**Product:** a small electric observation aircraft that is stored folded in a launch canister

**Who needs it and why**
- Mountain rescue teams, coast wardens and field labs buy it from our catalogue.
- They need a view from the air within minutes, without a runway or an assembled airframe in the car.

**Volume:** 100 a year

**Canister (ours, already fixed)**
- Round bore of 110 mm; folded aircraft no longer than 800 mm
- A pusher bears on the stern: 40 g, leaving at up to 20 m/s
- Small fittings may be added to the canister

**Flight**
- Ready to fly at 1.7 kg
- 2.5 hours in the air
- At least 80 km/h in level flight
- Pull-ups of 4 g
- Opens without electric power, ready to fly within 2 s

**Cameras**
- One daylight camera and one thermal core (21 × 21 × 20 mm)
- Steerable view from 30° below the horizon ahead, through straight down, to 45° behind that
- Live pictures and control over 2.4 GHz

**Landing**
- On short grass, without a prepared strip; the cameras and antennas must survive it

**Environment**
- −15 to 50 °C, light rain

**Safety**
- The propeller can't start inside the canister
- One hand movement cuts all power, at least 100 mm from the blades, with the aircraft lying as it landed

**Service**
- Batteries and wings can be changed with hand tools

**Open**
- Layout, materials, processes and suppliers

# The design

**What the canister and the flight ask**

I size loads for 1.94 kg, the sum of my group estimates: body 410 g, batteries 600, motor and propeller 135, centre wing 300, outer wings 290, tail 135, turret 70. That is over the 1.7 kg asked, so I carry the heavier figure through.

- Launch: about 1.9 kg × 392 m/s² = 745 N, or 370 N on each side of the stern. The batteries alone push back with 0.6 × 392 = 235 N.
- Pull-up: 1.94 × 9.81 × 4 = 76 N of lift, of which the outer wings take 42 N.
- Air pressure at 80 km/h: 0.61 × 22.2² = 300 Pa.

**Getting enough wing into a 110 mm bore**

The aircraft leaves at 20 m/s at most, so it must fly well below that.

| Question | Chosen | Alternative | Why it loses |
|---|---|---|---|
| Wing | Centre wing turning 90° on one pivot, outer panels folded back over it; 1.81 m, 0.14 m² | One piece turning on a pivot, 0.8 m long with a 100 mm chord | At a lift coefficient of 1 it needs 20 m/s, all that the launch gives; mine needs 15 |
| | | Two halves hinged at the body, 1.5 m | Induced drag at 20 m/s is 0.21 N against 0.14, and both hinges carry the full root moment |
| Tail | Two fins folding into deck slots, tailplane halves folding over them | V-tail of equal area and 50 mm chord | Each panel is about 305 mm long and, folded forward flat on the deck, runs into the wing pivot |
| Rudder and aileron drive | Servo inside the folding surface | Servo in the body with a rod | The rod must cross the fold |
| Turret | On a sprung fork | Fixed | It hangs 16 mm below the keel and takes the landing |

The starboard knuckle stands 9 mm higher than the port one, so the panels stack. Folded, the wing ends at x = 333 and the turret at −389: 722 mm in all.

**Hinges that open themselves**

The torsion springs are stainless 301 wire, taken at 190 GPa. Folding winds them tighter.

| Fold | Travel | Torque, open to folded |
|---|---|---|
| Wing pivot | 90° | 310 to 680 N mm |
| Knuckle, two springs | 176° | 420 to 925 N mm |
| Fin | 90° | 36 to 72 N mm |
| Tailplane half | 90° | 53 to 148 N mm |

The knuckle is hardest. I estimate that air, friction and latch ask 270 N mm at 2 g and 20 m/s. Its outer spring is flat wire, 1.8 × 1 mm wound on edge: 17 turns stand 18.6 mm high in a 19.1 mm space. Round wire of equal stiffness would be 1.77 mm thick and about 32 mm high. Alone it would leave 310 N mm at the latch, a thin margin of 15%, and a panel that stops short of its latch brings the aircraft down near its launch crew. Folded, this wire already bears 685 / (1 × 1.8² / 6) = 1,270 MPa and its coil fills the height, so a second spring stands inside it, round the leads' liner: 16 turns of 1.1 × 1 mm wire, 9.8 mm in mean diameter. At 43 N mm per radian and the same 145° of winding it adds about 110 N mm, which makes 420 at the latch, 55% above the need. Folded, it bears 240 / (1 × 1.1² / 6) = 1,190 MPa.

Each outer wing pulls with 21 N at about 290 mm, or 6 N m. A crossed-roller bearing of 20 × 31 × 5 mm, rated at 16 N m, takes that in 5 mm of height. The 5 mm square carbon spar, bored 3, sees at most 6,000 / 19.2 = 310 MPa.

Stop pins end the travel of wing, knuckles and tailplane, the fins' roots meet stops in the frame, and sprung pins lock wing and knuckles. The folded panels cover the wing pivot, so its latch is drawn from below, by a hook through a 9 mm hole in the keel. Fins and tailplane open backward, so drag holds them on their stops.

**The launch path past the fin slots**

The slots cut the rear deck for most of its length. A 20 × 1 mm carbon flat, bonded inside each hull side, carries the push forward: 370 / 16 = 23 MPa beside its 4 mm static port. Alone it would buckle; the hull wall must hold it straight.

**Drive and control torque**

| Axis | Needs | Has |
|---|---|---|
| Propeller, 390 mm | 0.27 N m at 6,500 rpm = 184 W at full throttle | 210 W motor, direct: 0.28 N m peak, 0.2 continuous |
| Aileron | 300 Pa × 0.547 m × (0.02 m)² × 0.3 = 20 N mm | 80 N mm rated |
| Rudder | about 2 N mm | 80 N mm rated |
| Tailplane half | 2.9 N × 8 mm, with the lift as far back as 40% of the chord = 23 N mm | 80 × 1.44 = 115 N mm |

The propeller's pitch of 254 mm gives 27.5 m/s at 6,500 rpm, which leaves slip above 80 km/h. Full throttle exceeds the motor's continuous torque, so the controller lowers the current from 100 °C. The blades fold back along the nose.

**Power and leads**

Two bought packs of four 21700 cells give 2 × 14.4 V × 5 Ah = 144 Wh. They sit ahead of the wing pivot to balance tail and turret. A loop plug in the port side is the main switch, 139 mm behind the folded blades. Two reed switches, worked by magnets on the canister, hold the throttle shut and the converters off.

Wing leads pass the hollow pivot, and those of the ailerons also the knuckles' 5 mm liners. Fin leads pass the axles: three 0.6 mm cores bunch to 1.3 mm in a 1.5 mm liner. Servos, cameras, radios, bearings, spars and standard screws are bought.

**Pieces for a hundred aircraft a year**

| Pieces | Material | Process | What it asks |
|---|---|---|---|
| Hull, wing skins | Polycarbonate | Formed in hollow tools | Open shapes, even wall: 0.8 and 0.5 mm |
| Flat hatches, tray | Polycarbonate | Laser cut | Flat outlines |
| Ailerons | Polycarbonate | Hollow profile, slotted | Constant section |
| Frames, tail, domes, cowl, turret | PA12 | Powder printed | Bores that need a close fit reamed afterwards |
| Wing cores | Rigid foam | Wire cut | Constant section |
| Pivot, knuckle, carrier and propeller fittings | Aluminium 7075-T6 | Turned or milled; flat ones laser cut | Reach from two sides |
| Axles, pins | Stainless 420 | Mostly turned from bar | Clip grooves |
| Thrust washers | Acetal | Laser cut | Flat, 0.5 mm |

Printing needs no tool and puts ribs, bosses and stops into one piece. Metal stays where a bearing, latch or pressed pin needs it.

**Building and opening it up**

1. Bond antennas, skids, strakes and frames to the hull.
2. Fit fins, carriers, servos and turret to the tail block on the bench; screw it in and add the tailplane halves.
3. Add the nose band with its power board, then cowl and motor.
4. Wind the pivot spring by turning the shaft 75°, press in stop pin and latch, and screw the pivot into the deck.
5. Join the wing panels. Each knuckle's two springs go in once its bearing is closed, are wound together from above by their anchor, and are then covered by the dome.
6. Fit avionics, wing, batteries, hatches, propeller and loop plug.

An outer wing comes off once lid, dome, springs, floor and circlip are out and its plate is pressed out of the bearing. The whole wing lifts off after four screws under the receiver's cover, with its leads unplugged.

**Check against the brief**

| Target | Verdict |
|---|---|
| 110 mm bore | Not shown yet: 108 mm circle on nominal sizes, 1 mm all round; the tolerances of printed pieces and folds must be added up |
| 800 mm folded | Met: 722 mm |
| 1.7 kg | Missed: 1.94 kg estimated |
| 40 g launch | To be worked out, then tested: whether the 0.8 mm hull sides keep the carbon flats from buckling |
| Open in 2 s, unpowered | To be tested in an airstream, also at −15 °C, where the damping grease is stiffest |
| 2.5 h | To be tested: 144 Wh allows 58 W; I estimate 43 W in cruise |
| 80 km/h | To be tested, within the motor's continuous 0.2 N m |
| 4 g | Bearing met, 16 against 6 N m; whole wing to be tested |
| Camera view | Both cameras fit the ball. Travel met: 15° below the horizon ahead to past level behind; open: the rear antenna stands in the picture at 30° |
| 2.4 GHz link | To be tested |
| Grass landing | To be tested; the turret lifts 11 mm above the keel line and the whips fold aft |
| −15 to 50 °C | Aileron met: it grows 1.1 mm into a 1.6 mm gap; bonds to be tested |
| Light rain | To be tested; drained hull, lacquered boards |
| No start in canister | To be tested with its magnets |
| Power cut, 100 mm | Met: 128 mm from the edge of the plug's grip |
| Batteries, wings | Met with hand tools: seven screws free the battery hatch, four the whole wing, and six the rear hatch over the wing leads' plugs |

The 240 g too many have no cheap cure: batteries cut to 43 W × 2.5 h = 108 Wh would save about 150 g and leave no reserve. So before release I ask the buyer: may the aircraft weigh 1.94 kg, or is a lighter and dearer structure wanted?

Some weak spots stay open. At 4 g the outer spar alone lets its tip rise about 70 mm against the knuckle, and the nylon tail surfaces are flexible too: twist and flutter must be worked out, and spar or tail stiffened if they fall short. Damping grease slows wing and tailplane, but nothing sets the order of opening: each surface is held down only by what covers it. If they clash in the airstream, a catch must be added. The rear antenna hangs 155 mm ahead of the turret and shows in the forward view; it must move, unless the buyer, whom I still have to ask, lets it stay there.

design.py (build123d, millimetres) builds the pieces and their assembly, and ends with product, the parts list, where each made piece names the folder of its shop programs. Its other words: bodies: what moves as one, the first standing still; joins: how the copies of a body hold; joints: a tree, each at 0 in the pose drawn; stops: copies that meet at the end of a range; loops: pins that close a linkage; springs: their two ends; cables: drawn only; order: each copy with the way it comes from, and how far; show: about six seconds of the product at work; stands: false if it is held, hung or bolted down; carries: the load of its use; yearly: how many are made in a year; spec: the ratings, loads, sizes and flows of such a product; drives: what moves each axis; balances: it walks, flies, swims or balances. Part 1 of 5:

FILE: design.py
"""Canister-launched observation aircraft: x forward, y to port, z up from the rear deck."""
import functools
import math
from collections import namedtuple

from build123d import *


HEIGHT = 141  # rear deck above the tips of the antennas
PORT, STARBOARD = 1, -1
SIDES = (PORT, STARBOARD)
BOND, PRESS, LEAD_IN = 0.15, 0.02, 0.3  # glue line; a hole's undersize for a dowel; chamfer at a bore's mouth
RUN = 0.04  # a shaft's undersize in its bush
Groove = namedtuple("Groove", "d width")
PIVOT_GROOVE, KNUCKLE_GROOVE = Groove(11.5, 1.1), Groove(19, 1.3)  # DIN 471
AXLE_GROOVE, PIN_GROOVE = Groove(3.2, 0.65), Groove(2.3, 0.65)  # DIN 6799
FOOT = (Align.CENTER, Align.CENTER, Align.MIN)
HANG = (Align.CENTER, Align.CENTER, Align.MAX)

# Body: flat sides down to the waist, a half ellipse under it
HULL_AFT, FRAME_JOINT, HULL_FRONT, BAND_FRONT, COWL_FRONT = -292, -45, 205, 251, 288
HALF_WIDTH, DEPTH, WAIST_Z, RIM_Z, SIDE_DRAFT = 43.5, 52, -22, -2.2, 1.8
TAPER_FROM, TAPER_TO, NARROWING, KEEL_RISE = 70, 270, 15, 3
DECK_RISE, RISE_TO, DECK_EDGE, DECK_T = 3.5, 50, 1.5, 2
HULL_WALL, WALL, LIP_Z = 0.8, 1.2, -7
LINING = HULL_WALL + 0.3  # frames stand this far inside the outer face
TRANSOM_X, TRANSOM_Z, TRANSOM_ANGLE = -271, -34, 30
STATIC_X, STATIC_Z, STATIC_D = -222, -18, 4  # static ports
DRAIN_XS, DRAIN_D, RELEASE_D = (-228, 190), 3, 9  # drains in the keel; the one under the wing latch lets a hook in
HATCH_T, HATCH_MARGIN, OPENING_HALF = 1, 3.5, 23.5
FRONT_HATCH, REAR_HATCH, REAR_HATCH_HALF = (49, 201), (-211, -51), 31.5
FRONT_HATCH_SCREWS = [(x, s * y) for x, y in ((54, 28), (110, 29), (168, 28)) for s in SIDES] + [(193, 0)]
REAR_HATCH_SCREWS = [(x, s * 28) for x in (-200, -139, -62) for s in SIDES]
COVER_SCREWS = [(x, s * 25) for x in (-237, -218, -254) for s in SIDES]  # the last two go into the tail block
COVER_FRONT, COVER_HALF, HOOD_FRONT, HOOD_AFT, HOOD_HALF, HOOD_TOP, HOOD_SKIRT = -212, 30, -297, -314.5, 25.3, 7, -6
SWELL_FRONT, SWELL_H = -260, 1.5  # the cover swells toward its hood, but stays under the folded tailplane
ANTENNA_XS, ANTENNA_L, ANTENNA_D, ANTENNA_NECK, ANTENNA_BEND, ANTENNA_FOLD = (130, -196), 90, 5, (2.4, 22), 4.5, 90
SKID_R, SKID_FRONT, SKID_AFT = 6, 24, -9  # the whips fold aft, and a skid lifts each hinge over the ground

# Inside the body
STRAKE_W, STRAKE_T, STRAKE_XS, STERN_T, LIP_T = 20, 1, (-289, -47), 3, 0.8
PACK_L, PACK_W, PACK_XS, PACK_Z = 76, 43, (62, 138.5), -24.5
CRADLE_XS, PAD_L, PAD_W, PAD_T = (45, 85, 120, 160), 110, 20, 8
RIBBON_W, RIBBON_T, RIBBON_TAB = 15, 0.3, 30
PAIR_X, PAIR_Y, PAIR_Z, PAIR = 185, 10.5, -29, (5.2, 10.2, 21)  # mated XT30 plugs, which lift out through the hatch to be parted
DUCT_Y, DUCT_Z, DUCT_D = 27.5, -22, 8
FOOT_W, FOOT_INSET, FOOT_T, GUSSET_Y, GUSSET_T, GUSSET_AFT, KNEE_L = 6, 1, 1, 18.5, 1.6, 9, 20
TRAY_XS, TRAY_Z, TRAY_T, TRAY_HALF, TRAY_SCREW_Y = (-203, -131, -63), -28, 1.5, 23, 17
PILOT_X, PILOT_L, PILOT_W, PILOT_HOLES, DAMPER_H, BOARD_T = -98, 60, 44, (52, 36), 8, 1.6
DAMPER_D, DAMPER_THREAD = 5, 3
DATA_RADIO_X, VIDEO_RADIO_X = -146, -179
POWER_X, POWER_Z, POWER_L, POWER_W, WIRE_PITCH = 227, -17, 40, 48, 6
PILOT_PLUGS = {"power": (24.8, 0), "port aileron": (-6.6, 18), "starboard aileron": (0.5, 18), "receiver": (8.2, 18), "airspeed": (16.3, 18),
               "port tail": (-25.5, 7), "starboard tail": (-25.5, -7), "turret": (-11, -18), "radios": (-16.5, 18)}
POWER_PLUGS = {"pack 1": (-16.6, 20), "pack 2": (-16.6, 14.4), "autopilot": (-8.2, -11.4), "controller": (-2.4, 18.6), "throttle": (8.4, -21.3), "loop": (-12, 0)}
ESC_X, ESC_H, PHASE_X = 234.5, 6, 241.5
SOCKET, SOCKET_PITCH = (12, 5.2, 8), 3.5  # MR30

# The loop plug stands in the port side under the wing, 140 behind the folded blades; its grip is measured from the socket's mouth
PLUG_X, PLUG_Y, PLUG_Z, PLUG_PORT_D = -7, 33, -14, 16
GRIP_FROM, GRIP_FLUSH, GRIP_END, GRIP_W, GRIP_T, GRIP_BEAD = 5, 10, 18.5, 22, 2, 4.4

# Propeller drive
SHAFT_Z, SPINNER_R, SPINNER_L, SPINNER_GAP = -25, 24, 32, 1
MOTOR_D, MOTOR_L, MOTOR_SHAFT, MOTOR_PCD = 35, 29, 5, 25  # 25 mm motor face, four M3
BULKHEAD_R, BULKHEAD_T, BULKHEAD_PCD, TIE_LUG = 22.5, 2, 40.5, 7
SPACER_D, SPACER_BORE, CRADLE_L, CRADLE_R = 4, 2.7, 4, 19.4  # steel sleeves take the pull of the tie screws, from bulkhead to inserts
GUARD_R, GUARD_ANGLE, GUARD_HALF, GUARD_END = 18.4, 45, 16, 278  # duct of the phase leads
VENT_X, VENT_L, VENT_W = 264, 21, 3.5
YOKE_X, YOKE_T, YOKE_W, YOKE_DISC, HUB_D, HUB_L, SPINNER_PEG_R = 304, 7, 14, 11, 11, 7, 8
COLLAR_D, SHAFT_THREAD, SPINNER_THREAD, SPINNER_SINK = 9, 7, 6, 0.4  # a lock nut draws the yoke against the collar of the motor shaft
BLADE_PIN_R, BLADE_PIN, BLADE_ROOT, ROOT_R = 22, 3, 8, 3.8  # standard blade root: 8 wide, 3 mm pin
PROP_R, PROP_PITCH, PROP_ANGLE, BLADE_FOLD = 195, 254, 24, 84
BLADE_ROWS = [(30, 7, 4.6, 3.2), (38, 14, 4.3, 7), (48, 22, 3.4, 10), (62, 26, 2.7, 11), (85, 26, 2.3, 10), (110, 24, 2, 9),
              (135, 21, 1.7, 8), (160, 17, 1.4, 7), (180, 12, 1.1, 6), (190, 8, 0.9, 6), (PROP_R, 3, 0.6, 6)]  # radius, chord, thickness, lead

# Wing: four-digit sections
Foil = namedtuple("Foil", "chord thickness camber edge")
CENTRE, OUTER, TAIL, FIN = Foil(86, 0.12, 0.04, 1.4), Foil(74, 0.095, 0.03, 0.9), Foil(50, 0.07, 0, 0.8), Foil(33, 0.11, 0, 0.8)
SKIN = 0.5
WING_X, WING_Z, CENTRE_HALF, BLOCK_HALF = -7, 12, 285, 42
CENTRE_SPAR, CENTRE_SPAR_BORE, CENTRE_SPAR_X, CENTRE_SPAR_Z, SPAR_END = 8, 6.5, 15, 3.4, 311  # from the pivot and the chord line
CORE_DUCT_X, CORE_DUCT_Z, CORE_DUCT_D = 4, 3.2, 4
WING_SCREWS = [(sx * 6, sy * 12.5) for sx in SIDES for sy in SIDES]
WING_SCREW_Z, WING_SCREW_ROOM, SEAT_R, HARNESS_D, GNSS_X, GNSS_Y = 5.5, 6.2, 22.5, 8.1, 1, -28
DOWEL_D, DOWEL_L, DOWEL_R, DOWEL_ANGLES = 5, 6, 17.5, (20, 150, -150, -20)  # key the wing to its pivot, one way round only, and bear 35 N m
PATCH_X, PATCH_HALF, ACCESS_D = (-15, 18), 41, 23  # cover over the satellite receiver and the wing screws
PITOT_Y, PITOT_Z, PITOT_D, PITOT_WALL, PITOT_L, PITOT_OUT = 302, 0.7, 3, 0.5, 14, 7

# Wing pivot, from the top of its housing; damping grease under the thrust washer slows the opening to 4 or 5 rad/s
PIVOT_Z, WASHER_T, WING_FOLD = 2.5, 0.5, 90
HOUSING_R, HOUSING_T, HOUSING_SCREW_R, WELL_R, WELL_DEPTH, WELL_FLOOR, NECK_R, HOUSING_L = 29.5, 3, 25.7, 11.3, 17.5, 2, 8.3, 30.5
PIVOT_D, FLANGE_R, FLANGE_T, PIVOT_STOP_R, PIVOT_STOP_D, LEG_FUNNEL = 12, 22.5, 3.5, 19, 4, 3.7

# Latches, from the pin's shoulder; a 1.5 mm wire frees a knuckle's through its key hole
LATCH_D, LATCH_GUIDE, LATCH_NOSE, LATCH_REACH, LATCH_STEM_D, LATCH_STEM, LATCH_STROKE, KEY_HOLE = 4, 3.2, 3, 2.1, 2.4, 3.8, 2.5, 2
LATCH_COIL, LATCH_WIRE, LATCH_TURNS, LATCH_FREE = 3.6, 0.4, 5, 7.6
# The folded panels cover the wing pivot, so its latch is pulled from below, by a hook behind the nut of a threaded rod
BOLT_D, BOLT_GUIDE, BOLT_THREAD, PULL_L, SLEEVE_D, SLEEVE_FLOOR = 5, 8, 4, 42, 7, 1
LATCH_HOLE, BOLT_HOLE, WASHER_PLAY = 3.4, 3.6, 0.2  # the noses drop through centred washers into plate and flange while the stops bear

# Knuckles, from the rim of the cup
# A crossed-roller bearing carries the panel's moment, 6 N m at 4 g, with 25 N mm of friction for each g
# Its two springs have 420 N mm left at the latch; air, friction and latch pin ask 270 at 2 g and 20 m/s
KNUCKLE_X, KNUCKLE_Y, RIM_HEIGHT, CUP_BASE = -13, 318, {PORT: 21, STARBOARD: 30}, 10.5
SWEEP = 4
PANEL_FOLD = 180 - SWEEP
RACE_BORE, RACE_D, RACE_W, RACE_TOP, RACE_SHOULDER, LIP_R = 20, 31, 5, -1, 23.5, 14  # slim crossed-roller bearing 20 x 31 x 5, and its abutments
CUP_R, CUP_DEPTH, HAUNCH_Y, HAUNCH_Z, WASHER_R, GREASE_FILM = 20, 8.5, -15, -3, 21.3, 0.1  # damping grease of 70 Pa s under the washer slows the opening to 5 rad/s
FLOOR_R, FLOOR_T, FLOOR_SCREW_R, FLOOR_SCREW_ANGLE, FLOOR_THREAD = 15.8, 1.2, 17.7, 75, 3.5
TOWER_R, TOWER_BORE_R, TOWER_H, ANCHOR_T, ANCHOR_LUG, LINER_D = 9.7, 8.3, 11.8, 1.2, 4, 6  # the servo's plug passes the liner
KNUCKLE_STOP_R, KNUCKLE_STOP_ANGLE, KNUCKLE_STOP_D, REBATE_R, REBATE_DEPTH = 18.2, 210, 3, 16.5, 2.8
KNUCKLE_LATCH_R, KNUCKLE_LATCH_ANGLE, LUG_R = 19, 6, 3.6
BINDING_T, CUP_BINDING, PLATE_BINDING = 0.3, (-32, -26), (22, 27)  # aramid tow ties each spar into the mouth of its channel
PLATE_T, CHEEK_T, SOLE_Z, LID_T, KNUCKLE_BULGE = 2, 1.4, -3.3, 0.8, {PORT: 4, STARBOARD: 13}
RAMP_Y, RAMP_ANGLE, SKIRT_END = 314, {PORT: 0, STARBOARD: 20}, -1.5  # the starboard tip sweeps up under its panel
LID_SCREWS, LID_BOSS_D, LID_BOSS_H, LID_HOLE = [(-22.5, -10), (32.5, -7), (22.5, 9)], 5.6, 2, 6.8  # the lid comes off to change a panel
# y, front, rear, fullness, share of the bulge
FAIRING_ROWS = [(285, 43, -43, 1, 0), (292, 43, -43, 1, 0.4), (299, 43, -42, 1, 0.85), (306, 43, -40, 1, 1), (313, 41, -37, 1, 1),
                (320, 36, -34, 1, 1), (327, 28, -31, 0.95, 1), (333, 19, -27, 0.85, 0.9), (337, 11, -22, 0.7, 0.6), (340, 2, -15, 0.5, 0.3)]

# Outer panels, from the knuckle axis and the chord line
PANEL_LE, PANEL_ROOT, TIP_FROM, PANEL_TIP, CHORD_RISE = 30, 30, 564, 585, 2.7
OUTER_SPAR, OUTER_SPAR_BORE, OUTER_SPAR_X, OUTER_SPAR_FROM, OUTER_SPAR_TO = 5, 3, 8, 11, 578
# The aileron grows with heat and the carbon spar doesn't; its hinge slots and its gap at the heel leave room from -20 to 60 C
HINGE_X, SKIN_REAR, CORE_REAR, AILERON_FROM, AILERON_TO, AILERON_ROD, THROW = -24, -21.4, -19.8, 31.2, 578.4, 2, 20
HINGE_PITCH, HINGE_SLOT, HINGE_ROOM, HINGE_FOOT, AILERON_SERVO_Y = 184, 4.4, 2.4, 24, 25.8
ROD_L, ROD_END, ROD_PLAY = 552, 584, 0.25
HEEL_FROM, HEEL_X, HEEL_KEY, HEEL_SCREW_X, HEEL_HOLE = 580, -13.5, 2.2, -17, 5  # the heel draws the aileron's rod out; its key and screw
SLIT_X, SLIT_W, SLIT_Z = -3, 1.2, 11.4  # seam in the crown of the dome
DOME_SCREW, DOME_SCREW_Z, DOME_THREAD = (12, 0), 9.3, 4.5
DOME_ROWS = [(-21.5, 8, -8, 0.35, 0.5), (-17, 17, -17, 0.7, 3), (-10, 24, -23, 0.95, 5.5), (-3, 28, -27, 1, 7), (4, 30, -30, 1, 7),
             (11, 30, -30, 1, 5.5), (18, 30, -28, 1, 3), (24, 30, -23, 1, 1.4), (PANEL_ROOT - BOND, PANEL_LE, SKIN_REAR, 1, 0)]

# Wing servo without lugs, from the top of its case on the output axis
SERVO_L, SERVO_W, SERVO_H, SERVO_END = 20, 7, 16.6, 4
SPLINE_D, SPLINE_ROOT, SPLINE_TEETH, SPLINE_L, SPLINE_THREAD = 4, 3.5, 15, 3.2, 4
LEAD_X, LEAD_PLUG, LEAD_PROUD, LEAD_GRIP = 9, (4, 2.8, 5), 2, 0.06  # keyed plug, held by friction in the bottom of the case
HORN_HUB, HORN_LIFT, ARM_L, ARM_W, ARM_TOP, SEAT_WALL = 6.2, 0.3, 6, 2.6, 4, 1.1  # a short metal horn is potted in each aileron, rudder and the turret's fork

# Fins, from their hinge axis
FIN_X, FIN_Y, FIN_Z, FIN_FOLD = -277, 36.5, -17.5, 90
FIN_LE, FIN_FOOT, FIN_TOP, CAP_H, RUDDER_X, FIN_SERVO_Z = 16, 18, 191.5, 5, -6.5, 16
ROOT_INNER, ROOT_AFT, ROOT_FRONT, FIN_HUB_D, FIN_AXLE, FIN_BOSS = 5.6, -11.5, 10.7, 8, 4, (13.5, 21.5)
AXLE_BORE, FIN_LINER, KNURL_D, KNURL_L, PIN_HEAD = 2.1, (2, 21, 1.5), 3.98, 7.5, (5.8, 0.8)  # the head: across and high
CHIN_R, HOOK_FROM, HOOK_AT, HOOK_R, HOOK_L = 9.5, 160, 270, (5.1, 6.5), 3.2  # room for the servo's plug; hook for the spring's leg, in degrees up from forward
BUSH_D, BUSH_FLANGE, END_FLOAT = 5.5, 0.75, 0.4  # flanged bushes for 4 mm shafts; the float takes the scatter of a sintered boss
SLOT_W, SLOT_END = 5.6, -77
RUDDER_TOP, RUDDER_PIN = FIN_TOP - 0.5, 1

# Tailplane, from its fold pin and the level of its pitch axis, which lies just ahead of the quarter chord
TAIL_X, TAIL_Y, TAIL_Z, TAIL_FOLD, PITCH_X = -301, 39.5, -6, 90, -274
TAIL_LE, TAIL_ROOT, TAIL_TIP, TAIL_RISE, TAIL_LUG_T = 39, 5, 194.5, 10, 4
TAIL_PIN, TAIL_SLEEVE, TAIL_STOP_R, TAIL_STOP_D, TAIL_STOP_L = 4, 8.6, 8.3, 3, 16  # damping grease in the sleeve slows the opening to 8 rad/s

# Tail drive: the pin of the servo's horn runs in a fork of the carrier, 1.44 to 1 at neutral
CARRIER_D, CARRIER_Y, CARRIER_HUB_R, BAR_W, BAR_Z, BAR_END, TAIL_BOSS = 4, (25.8, 29.8), 4, 8, (-5.5, -1.5), 50.4, (12.8, 24.8)
FORK_ANGLE, FORK_W, FORK_SLOT, SERVO_REACH, TAIL_SERVO_Y = -30, 5.2, (11.5, 18), 22, 21
HORN_R, HORN_PIN, HORN_T, HORN_TOP = 9, 2, 2, 4.3

# The tail block carries fins, tailplane and turret, and lifts out of the rear frame
TAIL_AFT, TAIL_SHELF_Z, BLOCK_WALL, BLOCK_XS, BLOCK_SCREW_Y, BAY_FRONT, EAR_Y = -306.4, -10.4, 1.5, (-287, -246), 10, -242, (19.3, 23)
THRUST_Y, THRUST_Z, THRUST_T = 39.5, (-20, -12.5), 1  # at 40 g the canister's sabot pushes with 370 N on each of two pads on the stern

# Camera turret; it swings up above the keel line in a landing, and half as far to enter the canister
BALL_X, BALL_Z, BALL_R, BALL_HALF, FACE_Z, FACE_T, LOOK_ANGLE = -351, -32, 36, 23.5, -26.5, 2.5, 60
ARM_X, ARM_Z, ARM_Y, ARM_PIN, ARM_LIFT, ARM_STOW, BALL_STOW = -300, -17, 28, 3, 30, 15, 225
TRUNNION_D, TILT_SERVO_Y, FACE_SCREW_X, THERMAL_Y, DAYLIGHT_Y, WINDOW_D, LENS_D = 7.6, 18.5, 19, 9.5, -11, 16, 13
TRUNNION_Y, DRIVEN_D = 20.6, 14.4  # the port trunnion holds the tilt servo's horn
FORK_SCREW, BEAM_X, BEAM_Z, WELL_D, WELL_L = (-307, -23), (-15, -9.5), -6, 9.4, 6.6

# Torsion springs: wire, pitch, mean diameter, turns from leg to leg, lower and upper leg, preload in degrees, and the depth of a flat wire wound on edge
# Folding winds them tighter, to a bending strain of 0.5 to 0.67 % (1,290 MPa at most). The tail springs, 53 to 150 N mm, sweep the tailplane clear of the rising fins
Spring = namedtuple("Spring", "wire pitch mean turns low high preload depth", defaults=[0])
PIVOT_SPRING, KNUCKLE_SPRING = Spring(1.8, 2.15, 19, 7, 2.5, 2.9, 75), Spring(1, 1.04, 14.2, 17, 0.9, 2, 145, 1.8)
INNER_SPRING = Spring(1, 1.04, 9.8, 16, 0.9, 1.6, 145, 1.1)  # stands inside the knuckle's spring and is wound with it; its legs are on the other side
FIN_SPRING, TAIL_SPRING, TURRET_SPRING = Spring(0.9, 1.07, 11.5, 7.5, 2.2, 1.5, 90), Spring(1.1, 1.2, 11, 6.6, 2.2, 3.5, 50), Spring(0.8, 0.9, 7.5, 6, 2, 2.5, 90)
LEG_BEND, COIL_SEAT, LEG_PLAY = 1.25, 0.75, 0.5  # the first two in wire diameters

# Holes for screws: clearance, and the mouth of a countersink
CLEAR, SUNK = {2: 2.4, 2.5: 2.9, 3: 3.4}, {2: 4.5, 2.5: 5.7, 3: 6.8}

# Sizes that follow
FRAME_Z = RIM_Z + BOND
STRAKE_Y, STRAKE_L = HALF_WIDTH - HULL_WALL - BOND + RIM_Z * math.tan(math.radians(SIDE_DRAFT)), STRAKE_XS[1] - STRAKE_XS[0]
SPINNER_X = COWL_FRONT + SPINNER_GAP
MOTOR_X = COWL_FRONT - BULKHEAD_T
WING_LE, SEAT_Z = CENTRE.chord / 2, PIVOT_Z + WASHER_T + FLANGE_T - WING_Z
CORE_L = CENTRE_HALF - BLOCK_HALF - BOND
PANEL_L = TIP_FROM - PANEL_ROOT - BOND
PLATE_Z = WASHER_T - CHORD_RISE
SPAR_ARM_X = WING_X + CENTRE_SPAR_X - KNUCKLE_X
SPAR_FLOOR = WING_Z + CENTRE_SPAR_Z - CENTRE_SPAR / 2 - 0.1
LATCH_DEPTH = LATCH_GUIDE + LATCH_STEM + LATCH_STROKE
LATCH_FITTED = LATCH_DEPTH - LATCH_GUIDE
BOLT_DEPTH = BOLT_GUIDE + LATCH_FITTED
PILOT_Z = TRAY_Z + TRAY_T + DAMPER_H
YOKE_FLOOR = BLADE_PIN_R - ROOT_R - 0.2
YOKE_RELIEFS = [(sx * YOKE_FLOOR, sy * (BLADE_ROOT / 2 - 1.5)) for sx in SIDES for sy in SIDES]
GRUB_Z, SHAFT_END = -YOKE_T / 2 - HUB_L / 2, YOKE_X + YOKE_T / 2 + SHAFT_THREAD
FIN_SLOT_INNER = FIN_Y - SLOT_W / 2
AILERON_L = AILERON_TO - AILERON_FROM
TRAY_SCREWS = [(x, s * TRAY_SCREW_Y) for x in TRAY_XS[::2] for s in SIDES]
BLOCK_SCREWS = [(x, s * BLOCK_SCREW_Y) for x in BLOCK_XS for s in SIDES]
DAMPERS = [(sx * PILOT_HOLES[0] / 2, sy * PILOT_HOLES[1] / 2) for sx in SIDES for sy in SIDES]


# ---------------------------------------------------------------- outlines that several pieces share
def polar(radius, angle):
    return (radius * math.cos(math.radians(angle)), radius * math.sin(math.radians(angle)))


def ease(x, start, end):
    t = min(max((x - start) / (end - start), 0), 1)
    return t * t * (3 - 2 * t)


def half_width(x):
    return HALF_WIDTH - NARROWING * ease(x, TAPER_FROM, TAPER_TO)


def keel_z(x):
    return KEEL_RISE * ease(x, TAPER_FROM, TAPER_TO) - DEPTH


def deck_z(x):
    return DECK_RISE * ease(x, FRAME_JOINT, RISE_TO)


def stations(start, end, count):
    return [start + (end - start) * k / count for k in range(count + 1)]


def block(x0, x1, y0, y1, z0, z1, mode=Mode.ADD):
    """A box between six faces, in the part that is being built."""
    add(Solid.make_box(abs(x1 - x0), abs(y1 - y0), abs(z1 - z0), Plane((min(x0, x1), min(y0, y1), min(z0, z1)))), mode=mode)


def rod(d, start, end, mode=Mode.ADD):
    """A cylinder from point to point, in the part that is being built."""
    way = Vector(end) - Vector(start)
    add(Solid.make_cylinder(d / 2, way.length, Plane(start, z_dir=way)), mode=mode)


def body_section(x, inset=0, top=None, edge=0):
    """The body across x, inset from its outer face, up to the deck or to a given top."""
    top = deck_z(x) - inset if top is None else top
    side = lambda z: half_width(x) - inset + z * math.tan(math.radians(SIDE_DRAFT))
    with BuildSketch(Plane.YZ.offset(x)) as section:
        with BuildLine():
            belly = EllipticalCenterArc((0, WAIST_Z), side(WAIST_Z), WAIST_Z - keel_z(x) - inset, start_angle=180, arc_size=180)
            Polyline(belly @ 1, (side(top), top), (-side(top), top), belly @ 0)
        make_face()
        if edge:
            fillet(section.vertices().group_by(Axis.Y)[-1], edge)
    return section.sketch


def body_loft(start, end, count, inset=0, top=None, edge=0):
    with BuildPart() as body:
        loft([body_section(x, inset, top, edge) for x in stations(start, end, count)])
    return body.part


def transom(inset=0):
    return Plane((TRANSOM_X, 0, TRANSOM_Z), z_dir=(math.sin(math.radians(TRANSOM_ANGLE)), 0, math.cos(math.radians(TRANSOM_ANGLE)))).offset(inset)


def tub(inset, top, past):
    """The hull as a solid, running on past both ends."""
    with BuildPart() as solid:
        add(body_loft(HULL_AFT - past, HULL_FRONT + past, 24, inset, top))
        split(bisect_by=transom(inset))
    return solid.part


def bulkhead(x, thickness=WALL, top=-1, inset=LINING):
    with BuildPart() as plate:
        extrude(body_section(x + thickness / 2, inset, top), amount=thickness, dir=(-1, 0, 0))
    return plate.part


def front_hatch_outline(play=0):
    with BuildSketch() as outline:
        with BuildLine():
            xs = stations(FRONT_HATCH[0] - play, FRONT_HATCH[1] + play, 8)
            left, right = (Spline([(x, s * (half_width(x) - HATCH_MARGIN + play)) for x in xs]) for s in SIDES)
            Line(left @ 0, right @ 0)
            Line(left @ 1, right @ 1)
        make_face()
        fillet(outline.vertices(), 3)
    return outline.sketch


def camber_z(foil, s):
    return foil.camber * foil.chord * (1 - ((s - 0.4) / (0.4 if s < 0.4 else 0.6)) ** 2)


def half_thickness(foil, s):
    shape = 0.2969 * math.sqrt(s) - 0.126 * s - 0.3516 * s ** 2 + 0.2843 * s ** 3 - 0.1036 * s ** 4
    return 5 * foil.thickness * foil.chord * shape + foil.edge * s / 2


def surface(foil, nose, side, front, rear, inset=0):
    """Points of the upper (1) or lower (-1) face from x = front to rear, with the leading edge at x = nose."""
    at = lambda s: Vector(nose - s * foil.chord, camber_z(foil, s) + side * half_thickness(foil, s))
    first, last = (math.sqrt((nose - x) / foil.chord) for x in (front, rear))
    points = []
    for s in (root ** 2 for root in stations(first, last, 14)):
        way = (at(s + 1e-5) - at(s)).normalized() if s else Vector(0, side)
        points.append(at(s) + Vector(-way.Y, way.X) * side * inset)
    return points


def foil_section(foil, nose, front, rear, inset=0, plane=Plane.XZ):
    """The part of a section between two x, inset from its faces."""
    upper, lower = (surface(foil, nose, side, front, rear, inset) for side in SIDES)
    with BuildSketch(plane) as section:
        with BuildLine():
            if front == nose:
                Spline(upper[::-1] + lower[1:])
            else:
                Spline(upper)
                Spline(lower)
                Line(upper[0], lower[0])
            Line(upper[-1], lower[-1])
        make_face()
    return section.sketch


def across(y):
    """The plane of a wing section at y."""
    return Plane.XZ.offset(-y)


def blister(foil, last, rows, sole, wall=0, crown=0.55):
    """A smooth body through rows (y, front, rear, fullness, bulge): the section up to last of its chord, swollen on top and flat on the sole.
    With a wall, the room inside it."""
    sections = []
    for y, front, rear, fullness, bulge in rows:
        flat, lines = min(1, bulge / (0.5 * max(row[4] for row in rows)) + (fullness < 1)), {1: [], -1: []}
        for t in stations(0.08, 0.78, 14) if wall else (root ** 2 for root in stations(0, 1, 14)):
            x, mean, half = front + (rear - front) * t, camber_z(foil, t * last), half_thickness(foil, t * last)
            hump = math.sin(math.pi / 2 * (t / crown if t < crown else (1 - 0.85 * t - 0.15 * crown) / (1 - crown)))
            lines[1].append((x, (mean + half) * fullness + bulge * hump - wall))
            lines[-1].append((x, (mean - half) * (1 - flat) + flat * sole * math.tanh(math.sqrt(t) * 5) + wall))
        with BuildSketch(across(y)) as section:
            with BuildLine():
                for run in lines.values() if wall else [lines[1][::-1] + lines[-1][1:]]:
                    add(Edge.make_spline([Vector(p) for p in run], parameters=list(range(len(run)))))
                if wall:
                    Line(lines[1][0], lines[-1][0])
                Line(lines[1][-1], lines[-1][-1])
            make_face()
        sections.append(section.sketch)
    with BuildPart() as body:
        loft(sections)
    return body.part


def lead_in(d, at, direction=(0, 0, -1)):
    """Chamfers the mouth of a bore, in the part that is being built."""
    add(Solid.make_cone(d / 2 + LEAD_IN, d / 2 - 0.1, LEAD_IN + 0.1, Plane(at, z_dir=direction)), mode=Mode.SUBTRACT)


def arc_slot(radius, start, sweep, width):
    with BuildSketch() as slot:
        SlotArc(Edge.make_three_point_arc(*(polar(radius, start + sweep * k / 2) for k in range(3))), width)
    return slot.sketch


def servo_pocket(place, play=0.15):
    with BuildPart() as pocket:
        block(-SERVO_END - play, SERVO_L - SERVO_END + play, -SERVO_W / 2 - play, SERVO_W / 2 + play, -SERVO_H - play, play)
    return pocket.part.moved(place)


def leg_radius(spring):
    return math.hypot(spring.mean / 2, LEG_BEND * spring.wire)


def leg_hole(spring):
    return max(spring.wire, spring.depth) + LEG_PLAY


def coil_angle(spring):
    return 360 * spring.turns - 2 * math.degrees(math.atan2(LEG_BEND * spring.wire, spring.mean / 2))


def spring_path(spring, hand):
    """Centre line: a leg rises to z = 0 on the x axis, the coil winds up (hand 1: to the right), a second leg rises from it."""
    bend, turn = LEG_BEND * spring.wire, coil_angle(spring)
    coil = Edge.make_helix(spring.pitch, spring.pitch * turn / 360, spring.mean / 2, (0, 0, COIL_SEAT * spring.wire), lefthand=hand < 0)
    coil = coil.rotate(Axis.Z, hand * (360 * spring.turns - turn) / 2)
    edges = [coil]
    for end, up, leg in ((0, -1, spring.low), (1, 1, spring.high)):
        way = (coil % end) * up
        knee = coil @ end + Vector(way.X, way.Y).normalized() * bend * (1 - abs(way.Z)) + Vector(0, 0, up * bend * math.hypot(way.X, way.Y))
        edges += [Edge.make_tangent_arc(coil @ end, way, knee), Edge.make_line(knee, knee + Vector(0, 0, up * leg))]
    return edges


def torsion_spring(spring, hand):
    coil, low_bend, low_leg, high_bend, high_leg = spring_path(spring, hand)
    with BuildPart() as wire:
        with BuildSketch(Plane(low_leg @ 1)):
            Circle(spring.wire / 2)
        sweep(path=Wire([low_leg.reversed(), low_bend.reversed(), coil, high_bend, high_leg]))
    return wire.part


def flat_wire_spring(spring, hand):
    coil, low_bend, low_leg, high_bend, high_leg = spring_path(spring, hand)
    with BuildPart() as wire:
        for end, run in ((0, coil), (0, Wire([low_bend, low_leg])), (1, Wire([high_bend, high_leg]))):
            with BuildSketch(Plane(coil @ end, ((coil @ end).X, (coil @ end).Y, 0), coil % end)):
                Rectangle(spring.depth, spring.wire)
            sweep(path=run, is_frenet=run is coil)
    return wire.part


def opposite(part):
    with BuildPart() as other:
        add(part)
        mirror(about=Plane.XZ, mode=Mode.REPLACE)
    return other.part


def place(origin, x_dir=(1, 0, 0), z_dir=(0, 0, 1)):
    return Plane(origin, x_dir, z_dir).location


# ---------------------------------------------------------------- body
def make_hull():
    with BuildPart() as hull:
        add(tub(0, RIM_Z, 0))
        add(tub(HULL_WALL, 0, 1), mode=Mode.SUBTRACT)
        for x in ANTENNA_XS:
            rod(ANTENNA_D + 0.5, (x, 0, -DEPTH - 2), (x, 0, -DEPTH + 5), Mode.SUBTRACT)
        for x in DRAIN_XS:
            rod(DRAIN_D, (x, 0, -DEPTH - 2), (x, 0, -DEPTH + 5), Mode.SUBTRACT)
        rod(RELEASE_D, (WING_X + PIVOT_LATCH[0], 0, -DEPTH - 2), (WING_X + PIVOT_LATCH[0], 0, -DEPTH + 5), Mode.SUBTRACT)
        rod(STATIC_D, (STATIC_X, -HALF_WIDTH - 1, STATIC_Z), (STATIC_X, HALF_WIDTH + 1, STATIC_Z), Mode.SUBTRACT)
        rod(PLUG_PORT_D, (PLUG_X, PLUG_Y, PLUG_Z), (PLUG_X, HALF_WIDTH + 1, PLUG_Z), Mode.SUBTRACT)
    return hull.part


def make_antenna_skid():
    """From the keel, on the whip's axis; it is slotted for the laid whip."""
    neck, keel_r = ANTENNA_NECK[0] / 2, (HALF_WIDTH - 1) ** 2 / (DEPTH + WAIST_Z)
    with BuildPart() as skid:
        with BuildSketch(Plane.XZ):
            with BuildLine():
                TangentArc((0, -SKID_R), (SKID_FRONT, 0), tangent=(1, 0))
                TangentArc((0, -SKID_R), (SKID_AFT, 0), tangent=(-1, 0))
                Line((SKID_AFT, 0), (SKID_FRONT, 0))
            make_face()
        revolve(axis=Axis.X)
        rod(2 * keel_r, (SKID_AFT - 1, 0, keel_r - BOND), (SKID_FRONT + 1, 0, keel_r - BOND), Mode.SUBTRACT)
        block(SKID_AFT, SKID_FRONT - 3, -SKID_R, SKID_R, -SKID_R, 1, Mode.INTERSECT)
        Hole(ANTENNA_D / 2 + 0.25)
        block(SKID_AFT, 0, -neck - 0.3, neck + 0.3, -SKID_R, -1.6, Mode.SUBTRACT)
    return skid.part


def insert_bosses(points, top, d=2, seat=0.5, length=6):
    """Bosses for heat-set inserts, and their holes; they begin so far under the seat of what is screwed on."""
    for x, y in points:
        rod(d + 4.4, (x, y, top - seat), (x, y, top - length))
        rod(d + 1, (x, y, top + 1), (x, y, top - length - 1), Mode.SUBTRACT)


def rib_foot(start, end):
    """A glue flange that follows the hull up to the lip."""
    with BuildPart() as foot:
        add(body_loft(start, end, 1, FOOT_INSET, LIP_Z + 1))
        add(body_loft(start - 1, end + 1, 1, FOOT_INSET + FOOT_T, 0), mode=Mode.SUBTRACT)
    return foot.part


def pack_braces(rear, front):
    """Gussets take the packs' weight at the launch, knees at the landing."""
    with BuildPart() as braces:
        with BuildSketch(Plane.XZ):
            with Locations((rear, -DEPTH)):
                Rectangle(GUSSET_AFT, DEPTH + DECK_RISE, align=(Align.MAX, Align.MIN))
            Polygon((front, -DEPTH), (front + KNEE_L, -DEPTH), (front + KNEE_L, -40), (front, -20), align=None)
        extrude(amount=GUSSET_Y + GUSSET_T / 2, both=True)
        block(0, HULL_FRONT, GUSSET_T / 2 - GUSSET_Y, GUSSET_Y - GUSSET_T / 2, -DEPTH, DECK_RISE, Mode.SUBTRACT)
        block(front, PAIR_X + PAIR[0] / 2 + 1.5, -GUSSET_Y, GUSSET_Y, PAIR_Z - WALL, PAIR_Z + 5)  # holster of the packs' plugs
        for s in SIDES:
            with Locations((PAIR_X, s * PAIR_Y, PAIR_Z)):
                Box(PAIR[0] + 0.4, PAIR[1] + 0.4, PAIR[2], align=FOOT, mode=Mode.SUBTRACT)
            block(PAIR_X - 1.6, PAIR_X + 9, s * (PAIR_Y - 4), s * (PAIR_Y + 4), PAIR_Z - 2, PAIR_Z + 6, Mode.SUBTRACT)
        add(body_loft(0, HULL_FRONT, 12, LINING + 0.3), mode=Mode.INTERSECT)
    return braces.part


def plug_well():
    """Holds the loop plug's socket, and is bonded to the hull all round its port."""
    length, width, depth = SOCKET
    with BuildPart() as well:
        rod(PLUG_PORT_D + 2 * WALL, (PLUG_X, PLUG_Y + GRIP_FROM - 1 - WALL, PLUG_Z), (PLUG_X, HALF_WIDTH, PLUG_Z))
        block(PLUG_X - PLUG_PORT_D, PLUG_X + PLUG_PORT_D, HALF_WIDTH - 3, HALF_WIDTH, WAIST_Z - 2, LIP_Z + 1)
        with Locations(place((PLUG_X, PLUG_Y - depth - WALL, PLUG_Z), z_dir=(0, 1, 0))):
            Box(length + 2 * WALL + 0.3, width + 2 * WALL + 0.3, depth + GRIP_FROM, align=FOOT)
        add(body_loft(FRAME_JOINT, TAPER_FROM, 1, FOOT_INSET, 0), mode=Mode.INTERSECT)
    return well.part


def make_front_frame():
    """Deck, glue lip, seat of the wing pivot, the battery cradle, and the well of the loop plug."""
    seat_z, ledge_z, latch_x = PIVOT_Z - HOUSING_T, DECK_RISE - HATCH_T, WING_X + PIVOT_LATCH[0]
    stops = (PACK_XS[0] - PACK_L / 2 - 0.3 - WALL / 2, PACK_XS[1] + PACK_L / 2 + 0.3 + WALL / 2)
    with BuildPart() as lip:
        add(body_loft(FRAME_JOINT + WALL, HULL_FRONT - 0.5, 16, LINING, -1))
        split(bisect_by=Plane.XY.offset(LIP_Z))
    with BuildPart() as room:
        loft([body_section(x, LINING + WALL, deck_z(x) - DECK_T) for x in stations(FRAME_JOINT + 2 * WALL, HULL_FRONT - WALL, 20)])
        rod(2 * (HOUSING_R + 1.7), (WING_X, 0, seat_z - 1.5), (WING_X, 0, 9), Mode.SUBTRACT)
    with BuildPart() as ribs:
        for x in (*CRADLE_XS, *stops):
            add(bulkhead(x, top=deck_z(x) - DECK_T + 0.3, inset=LINING + 0.1))
        add([rib_foot(x - FOOT_W / 2, x + FOOT_W / 2) for x in (*CRADLE_XS, stops[1])] + [rib_foot(stops[0] - GUSSET_AFT - 1, stops[0] + FOOT_W / 2)])
        with BuildSketch(Plane.YZ.offset(stops[0] + WALL)):
            with Locations((0, PACK_Z + 15)):
                RectangleRounded(PACK_W + 0.4, PACK_W + 30, PACK_W / 4)
        extrude(amount=stops[1] - stops[0] - 2 * WALL, mode=Mode.SUBTRACT)
        with BuildSketch(Plane.YZ):
            with Locations((0, PACK_Z + 13)):
                RectangleRounded(PACK_W - 12, PACK_W + 12, 8)
            with Locations(*[(s * DUCT_Y, DUCT_Z) for s in SIDES]):
                Circle(DUCT_D / 2)  # the loop plug's leads and the autopilot's supply; the packs' leads lie free on top of the packs
            with Locations((0, -DEPTH)):
                Circle(3.5)  # antenna lead, and water on its way to the drains
        extrude(amount=stops[1] + FOOT_W, mode=Mode.SUBTRACT)
    with BuildPart() as frame:
        add(body_loft(FRAME_JOINT, HULL_FRONT, 20, edge=DECK_EDGE))
        split(bisect_by=Plane.XY.offset(FRAME_Z))
        add(lip.part)
        add(room.part, mode=Mode.SUBTRACT)
        extrude(body_section(HULL_FRONT, LINING + 0.1, -1), amount=2 * WALL, dir=(-1, 0, 0))  # takes the nose band
        extrude(body_section(HULL_FRONT, 4.5, -1), amount=3, both=True, mode=Mode.SUBTRACT)
        add([ribs.part, pack_braces(*stops), plug_well()])
        rod(PLUG_PORT_D, (PLUG_X, PLUG_Y + GRIP_FROM - 1, PLUG_Z), (PLUG_X, HALF_WIDTH, PLUG_Z), Mode.SUBTRACT)
        with Locations(place((PLUG_X, PLUG_Y - SOCKET[2], PLUG_Z), z_dir=(0, 1, 0))):
            Box(SOCKET[0] + 0.3, SOCKET[1] + 0.3, 2 * SOCKET[2], align=FOOT, mode=Mode.SUBTRACT)
            Box(SOCKET[0] - 1.6, SOCKET[1] - 1.6, 2 * WALL, align=HANG, mode=Mode.SUBTRACT)
        with BuildSketch(Plane.XY.offset(ledge_z)):
            add(front_hatch_outline(0.3))
        extrude(amount=3, mode=Mode.SUBTRACT)
        with BuildSketch(Plane.XY.offset(FRAME_Z)):
            with Locations(((FRONT_HATCH[0] + FRONT_HATCH[1]) / 2 - 4.5, 0)):
                RectangleRounded(FRONT_HATCH[1] - FRONT_HATCH[0] - 15, 2 * OPENING_HALF, 3)
            with Locations(*[(PAIR_X, s * (OPENING_HALF + 3.5) / 2) for s in SIDES]):
                RectangleRounded(2 * (FRONT_HATCH[1] - HATCH_MARGIN - PAIR_X), OPENING_HALF - 3.5, 3)
        extrude(amount=8, mode=Mode.SUBTRACT)
        insert_bosses(FRONT_HATCH_SCREWS, ledge_z)
        rod(2 * HOUSING_R + 0.6, (WING_X, 0, seat_z), (WING_X, 0, 9), Mode.SUBTRACT)
        rod(2 * (WELL_R + WALL) + 0.6, (WING_X, 0, -9), (WING_X, 0, 9), Mode.SUBTRACT)
        rod(SLEEVE_D + 1.8, (latch_x, 0, -9), (latch_x, 0, 9), Mode.SUBTRACT)
        insert_bosses([(WING_X + x, y) for x, y in HOUSING_SCREWS], seat_z, 2.5)
    return frame.part


HOUSING_SCREWS, PIVOT_LATCH = [polar(HOUSING_SCREW_R, 45 + 90 * k) for k in range(4)], (-PIVOT_STOP_R, 0)


def strake_place(side):
    return Pos(sum(STRAKE_XS) / 2, side * (STRAKE_Y - STRAKE_T / 2), RIM_Z) * Rot(-side * SIDE_DRAFT, 0, 0)


def stern():
    """Seats the tail block's aft end, stops the upright fins, and leads the launch force from its pads into the ends of the strakes."""
    inner, notch = FIN_Y - ROOT_INNER - 0.6, TAIL_Z + BAR_Z[0] - 7.3
    with BuildPart() as pads:
        for gap, inset in ((0, LINING), (BOND, 0)):
            extrude(body_section(HULL_AFT - gap, inset, THRUST_Z[1]), amount=THRUST_T - gap, dir=(-1, 0, 0))
        block(HULL_AFT - 2, HULL_AFT, -THRUST_Y, THRUST_Y, -DEPTH, 0, Mode.SUBTRACT)
        split(bisect_by=Plane.XY.offset(THRUST_Z[0]))
    with BuildPart() as end:
        extrude(body_section(HULL_AFT, LINING, -1), amount=STERN_T, dir=(1, 0, 0))
        add(pads.part)
        block(HULL_AFT - 1, HULL_AFT + 4, -inner, inner, TAIL_SHELF_Z, 0, Mode.SUBTRACT)
        for s in SIDES:
            block(HULL_AFT + 1, FIN_X + ROOT_AFT, s * (FIN_Y - ROOT_INNER), s * (STRAKE_Y - STRAKE_T - 0.6), FIN_Z + 7, FRAME_Z + 0.5)
            block(HULL_AFT - 1, HULL_AFT + 4, s * (CARRIER_Y[0] - 0.8), s * inner, notch, 0, Mode.SUBTRACT)
        insert_bosses(BLOCK_SCREWS[:2], TAIL_SHELF_Z, seat=0)
        block(HULL_AFT - 1, HULL_AFT + 4, -4, 4, TAIL_SHELF_Z - 6, TAIL_SHELF_Z, Mode.SUBTRACT)  # turret lead
        split(bisect_by=transom(LINING))
    return end.part

def make_rear_frame():
    """Deck with the fin slots, tray bearers, and the bay of the tail block."""
    front, web_x, stop_z, bearer_x = FRAME_JOINT - BOND, FIN_X + 15, FIN_Z - ROOT_FRONT, BLOCK_XS[1]
    with BuildPart() as ribs:
        for x in (*TRAY_XS, bearer_x, web_x):
            add(bulkhead(x))
        split(bisect_by=transom(LINING))
        block(web_x - 2, web_x + 2, -50, 50, stop_z, 0, Mode.SUBTRACT)
        with Locations(*[strake_place(s) for s in SIDES]):
            Box(STRAKE_L, STRAKE_T + 2 * BOND, 2 * DEPTH, mode=Mode.SUBTRACT)
        for s in SIDES:
            block(web_x + 2, SLOT_END, s * FIN_SLOT_INNER, s * 50, -60, 0, Mode.SUBTRACT)
            block(web_x - 2, web_x + 2, s * FIN_Y, s * 50, -60, 0, Mode.SUBTRACT)
            block(FIN_X + 7, web_x + WALL / 2, s * (FIN_Y - ROOT_INNER - 3), s * FIN_Y, stop_z - 1.8, stop_z)  # stop, fin folded
            block(web_x, bearer_x, s * (FIN_Y - ROOT_INNER - 3), s * (FIN_SLOT_INNER - 1), stop_z - 1.8, stop_z)
            block(web_x + 9, SLOT_END + 15, s * (FIN_SLOT_INNER - WALL), s * FIN_SLOT_INNER, -10, -1)
        with BuildSketch(Plane.YZ.offset(TRAY_XS[0] - 2)):
            with Locations((0, TRAY_Z + 20)):
                RectangleRounded(2 * FIN_SLOT_INNER - 9, 40, 3)
            with Locations((0, TRAY_Z - 12.5)):
                Ellipse(19, 6.5)
        extrude(amount=150, mode=Mode.SUBTRACT)
        with BuildSketch(Plane.YZ.offset(web_x - 2)):
            with Locations((0, stop_z + 0.5)):
                RectangleRounded(2 * TAIL_SERVO_Y + 2, 15, 3)
        extrude(amount=bearer_x - web_x + 4, mode=Mode.SUBTRACT)
        block(bearer_x - 1, bearer_x + 1, 3.5 - BLOCK_SCREW_Y, BLOCK_SCREW_Y - 3.5, stop_z, TAIL_SHELF_Z - 3, Mode.SUBTRACT)  # leads of the tail
        block(bearer_x - 1, bearer_x + 1, -COVER_HALF + 1, COVER_HALF - 1, TAIL_SHELF_Z, 0, Mode.SUBTRACT)
        insert_bosses(BLOCK_SCREWS[2:], TAIL_SHELF_Z, seat=0)
        for x, y in TRAY_SCREWS:
            rod(5.5, (x, y, TRAY_Z), (x, y, TRAY_Z - 7))
            rod(1.7, (x, y, TRAY_Z), (x, y, TRAY_Z - 7), Mode.SUBTRACT)
    with BuildPart() as lips:
        for inset, top, mode in ((LINING + STRAKE_T, -1, Mode.ADD), (LINING + STRAKE_T + LIP_T, 0, Mode.SUBTRACT)):
            extrude(body_section(front, inset, top), amount=front - HULL_AFT - 1, dir=(-1, 0, 0), mode=mode)
        add(bulkhead(front - WALL / 2))
        split(bisect_by=Plane.XY.offset(LIP_Z))
    with BuildPart() as frame:
        extrude(body_section(front, 0, 0, DECK_EDGE), amount=front - HULL_AFT, dir=(-1, 0, 0))
        split(bisect_by=Plane.XY.offset(FRAME_Z))
        block(HULL_AFT - 1, BAY_FRONT, -COVER_HALF - 0.3, COVER_HALF + 0.3, -3, 1, Mode.SUBTRACT)
        for s in SIDES:
            block(FIN_X + ROOT_AFT, web_x + 9, s * COVER_HALF, s * (FIN_Y + 4.3), -3, 1, Mode.SUBTRACT)
            with BuildSketch():
                SlotCenterPoint(((web_x + SLOT_END) / 2, s * FIN_Y), (SLOT_END - SLOT_W / 2, s * FIN_Y), SLOT_W)
            extrude(amount=-3, mode=Mode.SUBTRACT)
        add([lips.part, ribs.part, stern()])
        with BuildSketch(Plane.XY.offset(-HATCH_T)):
            add(rear_hatch_outline(0.3))
        extrude(amount=2, mode=Mode.SUBTRACT)
        block(BAY_FRONT, COVER_FRONT + 0.3, -COVER_HALF - 0.3, COVER_HALF + 0.3, -HATCH_T, 1, Mode.SUBTRACT)
        with BuildSketch():
            with Locations((sum(REAR_HATCH) / 2, 0)):
                RectangleRounded(REAR_HATCH[1] - REAR_HATCH[0] - 8, 2 * OPENING_HALF + 1, 3)
        extrude(amount=-3, mode=Mode.SUBTRACT)
        insert_bosses(REAR_HATCH_SCREWS + COVER_SCREWS[:-2], -HATCH_T)
    return frame.part


def spring_hook():
    """A rebate round the fin's boss. The spring's leg enters it slack, and is pushed a quarter turn, up a ramp and behind an undercut tooth."""
    floor, crest = HOOK_R
    with BuildSketch(across(FIN_BOSS[1])) as rebate:
        Polygon((0, 0), *[polar(crest + 3, angle) for angle in stations(HOOK_FROM, HOOK_AT + 18, 4)], align=None)
        Circle(floor, mode=Mode.SUBTRACT)
    with BuildSketch(across(FIN_BOSS[1])) as tooth:
        Polygon((0, 0), polar(floor, HOOK_AT - 50), polar(crest, HOOK_AT - 11), polar(crest, HOOK_AT - 3.5), polar(floor, HOOK_AT - 6.5), align=None)
    return [sketch.sketch.moved(Pos(FIN_X, 0, FIN_Z)) for sketch in (rebate, tooth)]


def make_tail_block():
    """Bearings of the fins, carriers and turret, and the pockets of the tailplane servos; it is fitted out on the bench."""
    servo_x, servo_z = PITCH_X + TAIL_SERVO_AT[0], TAIL_Z + TAIL_SERVO_AT[1]
    front, rear, top, bottom = servo_x + SERVO_W / 2, servo_x - SERVO_W / 2, servo_z + SERVO_END, servo_z + SERVO_END - SERVO_L
    shelf_front, floor, slot = BLOCK_XS[0] + 4, TAIL_SHELF_Z + BLOCK_WALL, leg_hole(TURRET_SPRING) / 2
    with BuildPart() as half:
        block(TAIL_AFT, shelf_front, 0, EAR_Y[1], TAIL_SHELF_Z, -HATCH_T)
        block(TAIL_AFT + BLOCK_WALL, shelf_front - WALL, 0, TAIL_SERVO_Y - BLOCK_WALL, floor, 0, Mode.SUBTRACT)
        block(shelf_front, front + BLOCK_WALL, TAIL_SERVO_Y - BLOCK_WALL, TAIL_SERVO_Y, TAIL_SHELF_Z - 2, -HATCH_T)
        with BuildSketch(across(EAR_Y[1])):
            with Locations((ARM_X, ARM_Z)):
                Circle(6)
            Polygon((ARM_X - 6, ARM_Z), (HULL_AFT - 0.3, ARM_Z - 3), (HULL_AFT - 0.3, floor), (ARM_X - 6, floor), align=None)
        extrude(amount=EAR_Y[1] - EAR_Y[0])
        with BuildSketch(across(FIN_BOSS[1])):
            with Locations((FIN_X, FIN_Z)):
                Circle(6.2)
            Polygon((FIN_X - 6.2, FIN_Z), (FIN_X + 6.2, FIN_Z), (PITCH_X + 4.5, TAIL_Z), (FIN_X - 6.2, TAIL_Z), align=None)
        extrude(amount=FIN_BOSS[1] - FIN_BOSS[0])
        for outline, mode in zip(spring_hook(), (Mode.SUBTRACT, Mode.ADD)):
            extrude(outline, amount=HOOK_L, dir=(0, -1, 0), mode=mode)
        rod(9, (PITCH_X, TAIL_BOSS[0], TAIL_Z), (PITCH_X, TAIL_BOSS[1], TAIL_Z))
        block(rear - BLOCK_WALL, front + BLOCK_WALL, 0, TAIL_SERVO_Y, bottom - BLOCK_WALL, floor)
        block(front, BLOCK_XS[1] + 3.5, 0, BLOCK_SCREW_Y + 3.5, TAIL_SHELF_Z, floor)
        block(COVER_SCREWS[-2][0] - 2, COVER_SCREWS[-2][0] + 2, TAIL_SERVO_Y - 1, COVER_SCREWS[-2][1], -6, -HATCH_T)
        insert_bosses(COVER_SCREWS[-2:-1], -HATCH_T, seat=0, length=5)
        block(rear - 0.15, front + 0.15, TAIL_SERVO_Y - SERVO_H - 0.15, TAIL_SERVO_Y, bottom - 0.15, top + 0.15, Mode.SUBTRACT)
        block(rear - 3, front + 3, 0, TAIL_SERVO_Y - SERVO_H, bottom + 3, top, Mode.SUBTRACT)  # way of the leads
        for x, z, (inner, outer) in ((FIN_X, FIN_Z, FIN_BOSS), (PITCH_X, TAIL_Z, TAIL_BOSS)):
            rod(BUSH_D, (x, inner, z), (x, outer, z), Mode.SUBTRACT)
            lead_in(BUSH_D, (x, outer, z), (0, -1, 0))
        rod(ARM_PIN + 0.3, (ARM_X, 0, ARM_Z), (ARM_X, EAR_Y[1], ARM_Z), Mode.SUBTRACT)
        block(ARM_X - 7, ARM_X - leg_radius(TURRET_SPRING) + slot, EAR_Y[0], EAR_Y[1] - 0.9, ARM_Z - slot, ARM_Z + slot, Mode.SUBTRACT)
        for x, y in BLOCK_SCREWS[::2]:
            rod(CLEAR[2], (x, y, TAIL_SHELF_Z), (x, y, floor), Mode.SUBTRACT)
    with BuildPart() as whole:
        add([half.part, opposite(half.part)])
    return whole.part


def rear_hatch_outline(play=0):
    with BuildSketch() as outline:
        with Locations((sum(REAR_HATCH) / 2, 0)):
            RectangleRounded(REAR_HATCH[1] - REAR_HATCH[0] - 1 + 2 * play, 2 * (REAR_HATCH_HALF + play), 2)
    return outline.sketch


def hatch(outline, screws):
    with BuildPart() as plate:
        with BuildSketch():
            add(outline)
            with Locations(*screws):
                Circle(CLEAR[2] / 2, mode=Mode.SUBTRACT)
        extrude(amount=HATCH_T)
    return plate.part


def make_front_hatch():
    return hatch(front_hatch_outline(), FRONT_HATCH_SCREWS)


def make_rear_hatch():
    return hatch(rear_hatch_outline(), REAR_HATCH_SCREWS)


def make_tail_cover():
    """A flush plate between the fins, which swells into a hood over the turret's hinge; the carriers' arms swing up beside it."""
    with BuildPart() as swell:
        for x, share in zip(stations(SWELL_FRONT, HOOD_FRONT - 0.9, 4), stations(0, 1, 4)):
            with BuildSketch(Plane.YZ.offset(x)):
                with BuildLine():
                    arc = ThreePointArc((1 - HOOD_HALF, -0.3), (0, SWELL_H * share ** 1.5 - 0.05), (HOOD_HALF - 1, -0.3))
                    Line(arc @ 0, arc @ 1)
                make_face()
        loft()
    with BuildPart() as hood:
        block(HOOD_AFT, HOOD_FRONT, -HOOD_HALF, HOOD_HALF, HOOD_SKIRT, HOOD_TOP)
        fillet([e for e in hood.edges() if e.center().Z > HOOD_SKIRT + 1], HOOD_TOP - 0.5)
        offset(amount=-WALL, openings=hood.faces().sort_by(Axis.Z)[0])
        block(TAIL_AFT - 0.4, HOOD_FRONT + 1, -40, 40, HOOD_SKIRT, -HATCH_T, Mode.SUBTRACT)
    with BuildPart() as cover:
        block(PITCH_X - 2, COVER_FRONT, -COVER_HALF, COVER_HALF, -HATCH_T, 0)
        block(HOOD_FRONT - 1, PITCH_X, -HOOD_HALF, HOOD_HALF, -HATCH_T, 0)
        add([hood.part, swell.part])
        with Locations(*COVER_SCREWS):
            Hole(CLEAR[2] / 2)
    return cover.part


def make_battery_pad():
    with BuildPart() as pad:
        with BuildSketch():
            RectangleRounded(PAD_L, PAD_W, 4)
        extrude(amount=PAD_T)
    return pad.part


def make_tray():
    middle = (TRAY_XS[0] + TRAY_XS[2]) / 2
    with BuildPart() as tray:
        with BuildSketch():
            with Locations((middle, 0)):
                RectangleRounded(TRAY_XS[2] - TRAY_XS[0] + 7, 2 * TRAY_HALF, 3)
            with Locations(*TRAY_SCREWS, *[(PILOT_X + x, y) for x, y in DAMPERS]):
                Circle(CLEAR[2] / 2, mode=Mode.SUBTRACT)
            with Locations((PILOT_X, 0)):
                RectangleRounded(PILOT_L - 16, 30, 5, mode=Mode.SUBTRACT)
            with Locations((DATA_RADIO_X, 0), (VIDEO_RADIO_X, 0)):
                RectangleRounded(16, 18, 4, mode=Mode.SUBTRACT)
        extrude(amount=TRAY_T)
    return tray.part


def make_autopilot():
    with BuildPart() as board:
        with BuildSketch():
            RectangleRounded(PILOT_L, PILOT_W, 2)
            with Locations(*DAMPERS):
                Circle(1.1, mode=Mode.SUBTRACT)
        extrude(amount=BOARD_T)
    return board.part


def make_power_board():
    with BuildPart() as board:
        with BuildSketch():
            RectangleRounded(POWER_L, POWER_W, 1)
            with Locations(*[POWER_PLUGS[plug] for plug in ("pack 1", "pack 2", "controller")]), Locations((0, 0), (WIRE_PITCH, 0)):
                Circle(1.05, mode=Mode.SUBTRACT)
            with Locations(POWER_PLUGS["loop"]), GridLocations(SOCKET_PITCH, 0, 3, 1):
                Circle(0.9, mode=Mode.SUBTRACT)
        extrude(amount=BOARD_T)
    return board.part


# ---------------------------------------------------------------- nose
TIES = [polar(BULKHEAD_PCD / 2, 90 + 120 * k) for k in range(3)]  # three long screws draw the bulkhead onto the nose band, with the cowl between them
MOTOR_SCREWS = [polar(MOTOR_PCD / 2, 90 * k) for k in range(4)]


def across_shaft(x):
    return Plane((x, 0, SHAFT_Z), (0, 1, 0), (1, 0, 0))


def tie_lugs(x, length, d):
    """Lugs from the wall in to the tie screws."""
    with BuildPart() as lugs:
        with BuildSketch(across_shaft(x)):
            for y, z in TIES:
                SlotCenterPoint((1.3 * y, 1.3 * z), (y, z), d)
        extrude(amount=length)
    return lugs.part


def make_nose_band():
    """The drive bay. The power board slides into its rails with controller and leads on it. Aramid laminate"""
    aft = HULL_FRONT + BOND
    with BuildPart() as fittings:
        for s in SIDES:
            block(aft, POWER_X + POWER_L / 2 - 1, s * (POWER_W / 2 - 1.2), s * 40, POWER_Z - 1.4, POWER_Z + BOARD_T + 1.4)
        add(tie_lugs(BAND_FRONT - TIE_LUG, TIE_LUG + 1, TIE_LUG))
    with BuildPart() as room:
        add(body_loft(aft + WALL, BAND_FRONT + 1, 4, WALL))
        add(fittings.part, mode=Mode.SUBTRACT)
    with BuildPart() as band:
        add(body_loft(aft, BAND_FRONT, 4, edge=DECK_EDGE))
        extrude(body_section(HULL_FRONT, 4.7, -1.2), amount=1, dir=(1, 0, 0))
        extrude(body_section(HULL_FRONT, 4.7, -1.2), amount=3, dir=(-1, 0, 0))
        extrude(body_section(HULL_FRONT - 4, 6.2, -2.4), amount=4 + BOND + WALL, dir=(1, 0, 0), mode=Mode.SUBTRACT)
        add(room.part, mode=Mode.SUBTRACT)
        block(POWER_X - POWER_L / 2 - 0.1, BAND_FRONT, -POWER_W / 2 - 0.2, POWER_W / 2 + 0.2, POWER_Z - 0.1, POWER_Z + BOARD_T + 0.2, Mode.SUBTRACT)
        for y, z in TIES:
            rod(3.5, (BAND_FRONT, y, SHAFT_Z + z), (BAND_FRONT - TIE_LUG, y, SHAFT_Z + z), Mode.SUBTRACT)
    return band.part


def cowl_loft(start, end, inset):
    """From the body's section to the spinner's circle."""
    first, sections = body_section(BAND_FRONT, inset, edge=DECK_EDGE).face().outer_wire(), []
    for x in stations(start, end, 6):
        share, centre = ease(x, BAND_FRONT, COWL_FRONT + 4) / ease(COWL_FRONT, BAND_FRONT, COWL_FRONT + 4), Vector(x, 0, SHAFT_Z)
        spoke = lambda p: Vector(0, p.Y, p.Z - SHAFT_Z)
        blend = lambda p: centre + spoke(p) * (1 - share) + spoke(p).normalized() * (SPINNER_R - inset) * share
        sections.append(Face(Wire([Edge.make_spline([blend(e @ t) for t in stations(0, 1, 10)], parameters=list(range(11))) for e in first.edges()])))
    with BuildPart() as body:
        loft(sections)
    return body.part


def guard_outline(radius, half):
    with BuildSketch() as outline:
        Polygon((0, 0), polar(50, GUARD_ANGLE - half), polar(50, GUARD_ANGLE + half), align=None)
        Circle(radius, mode=Mode.SUBTRACT)
    return outline.sketch
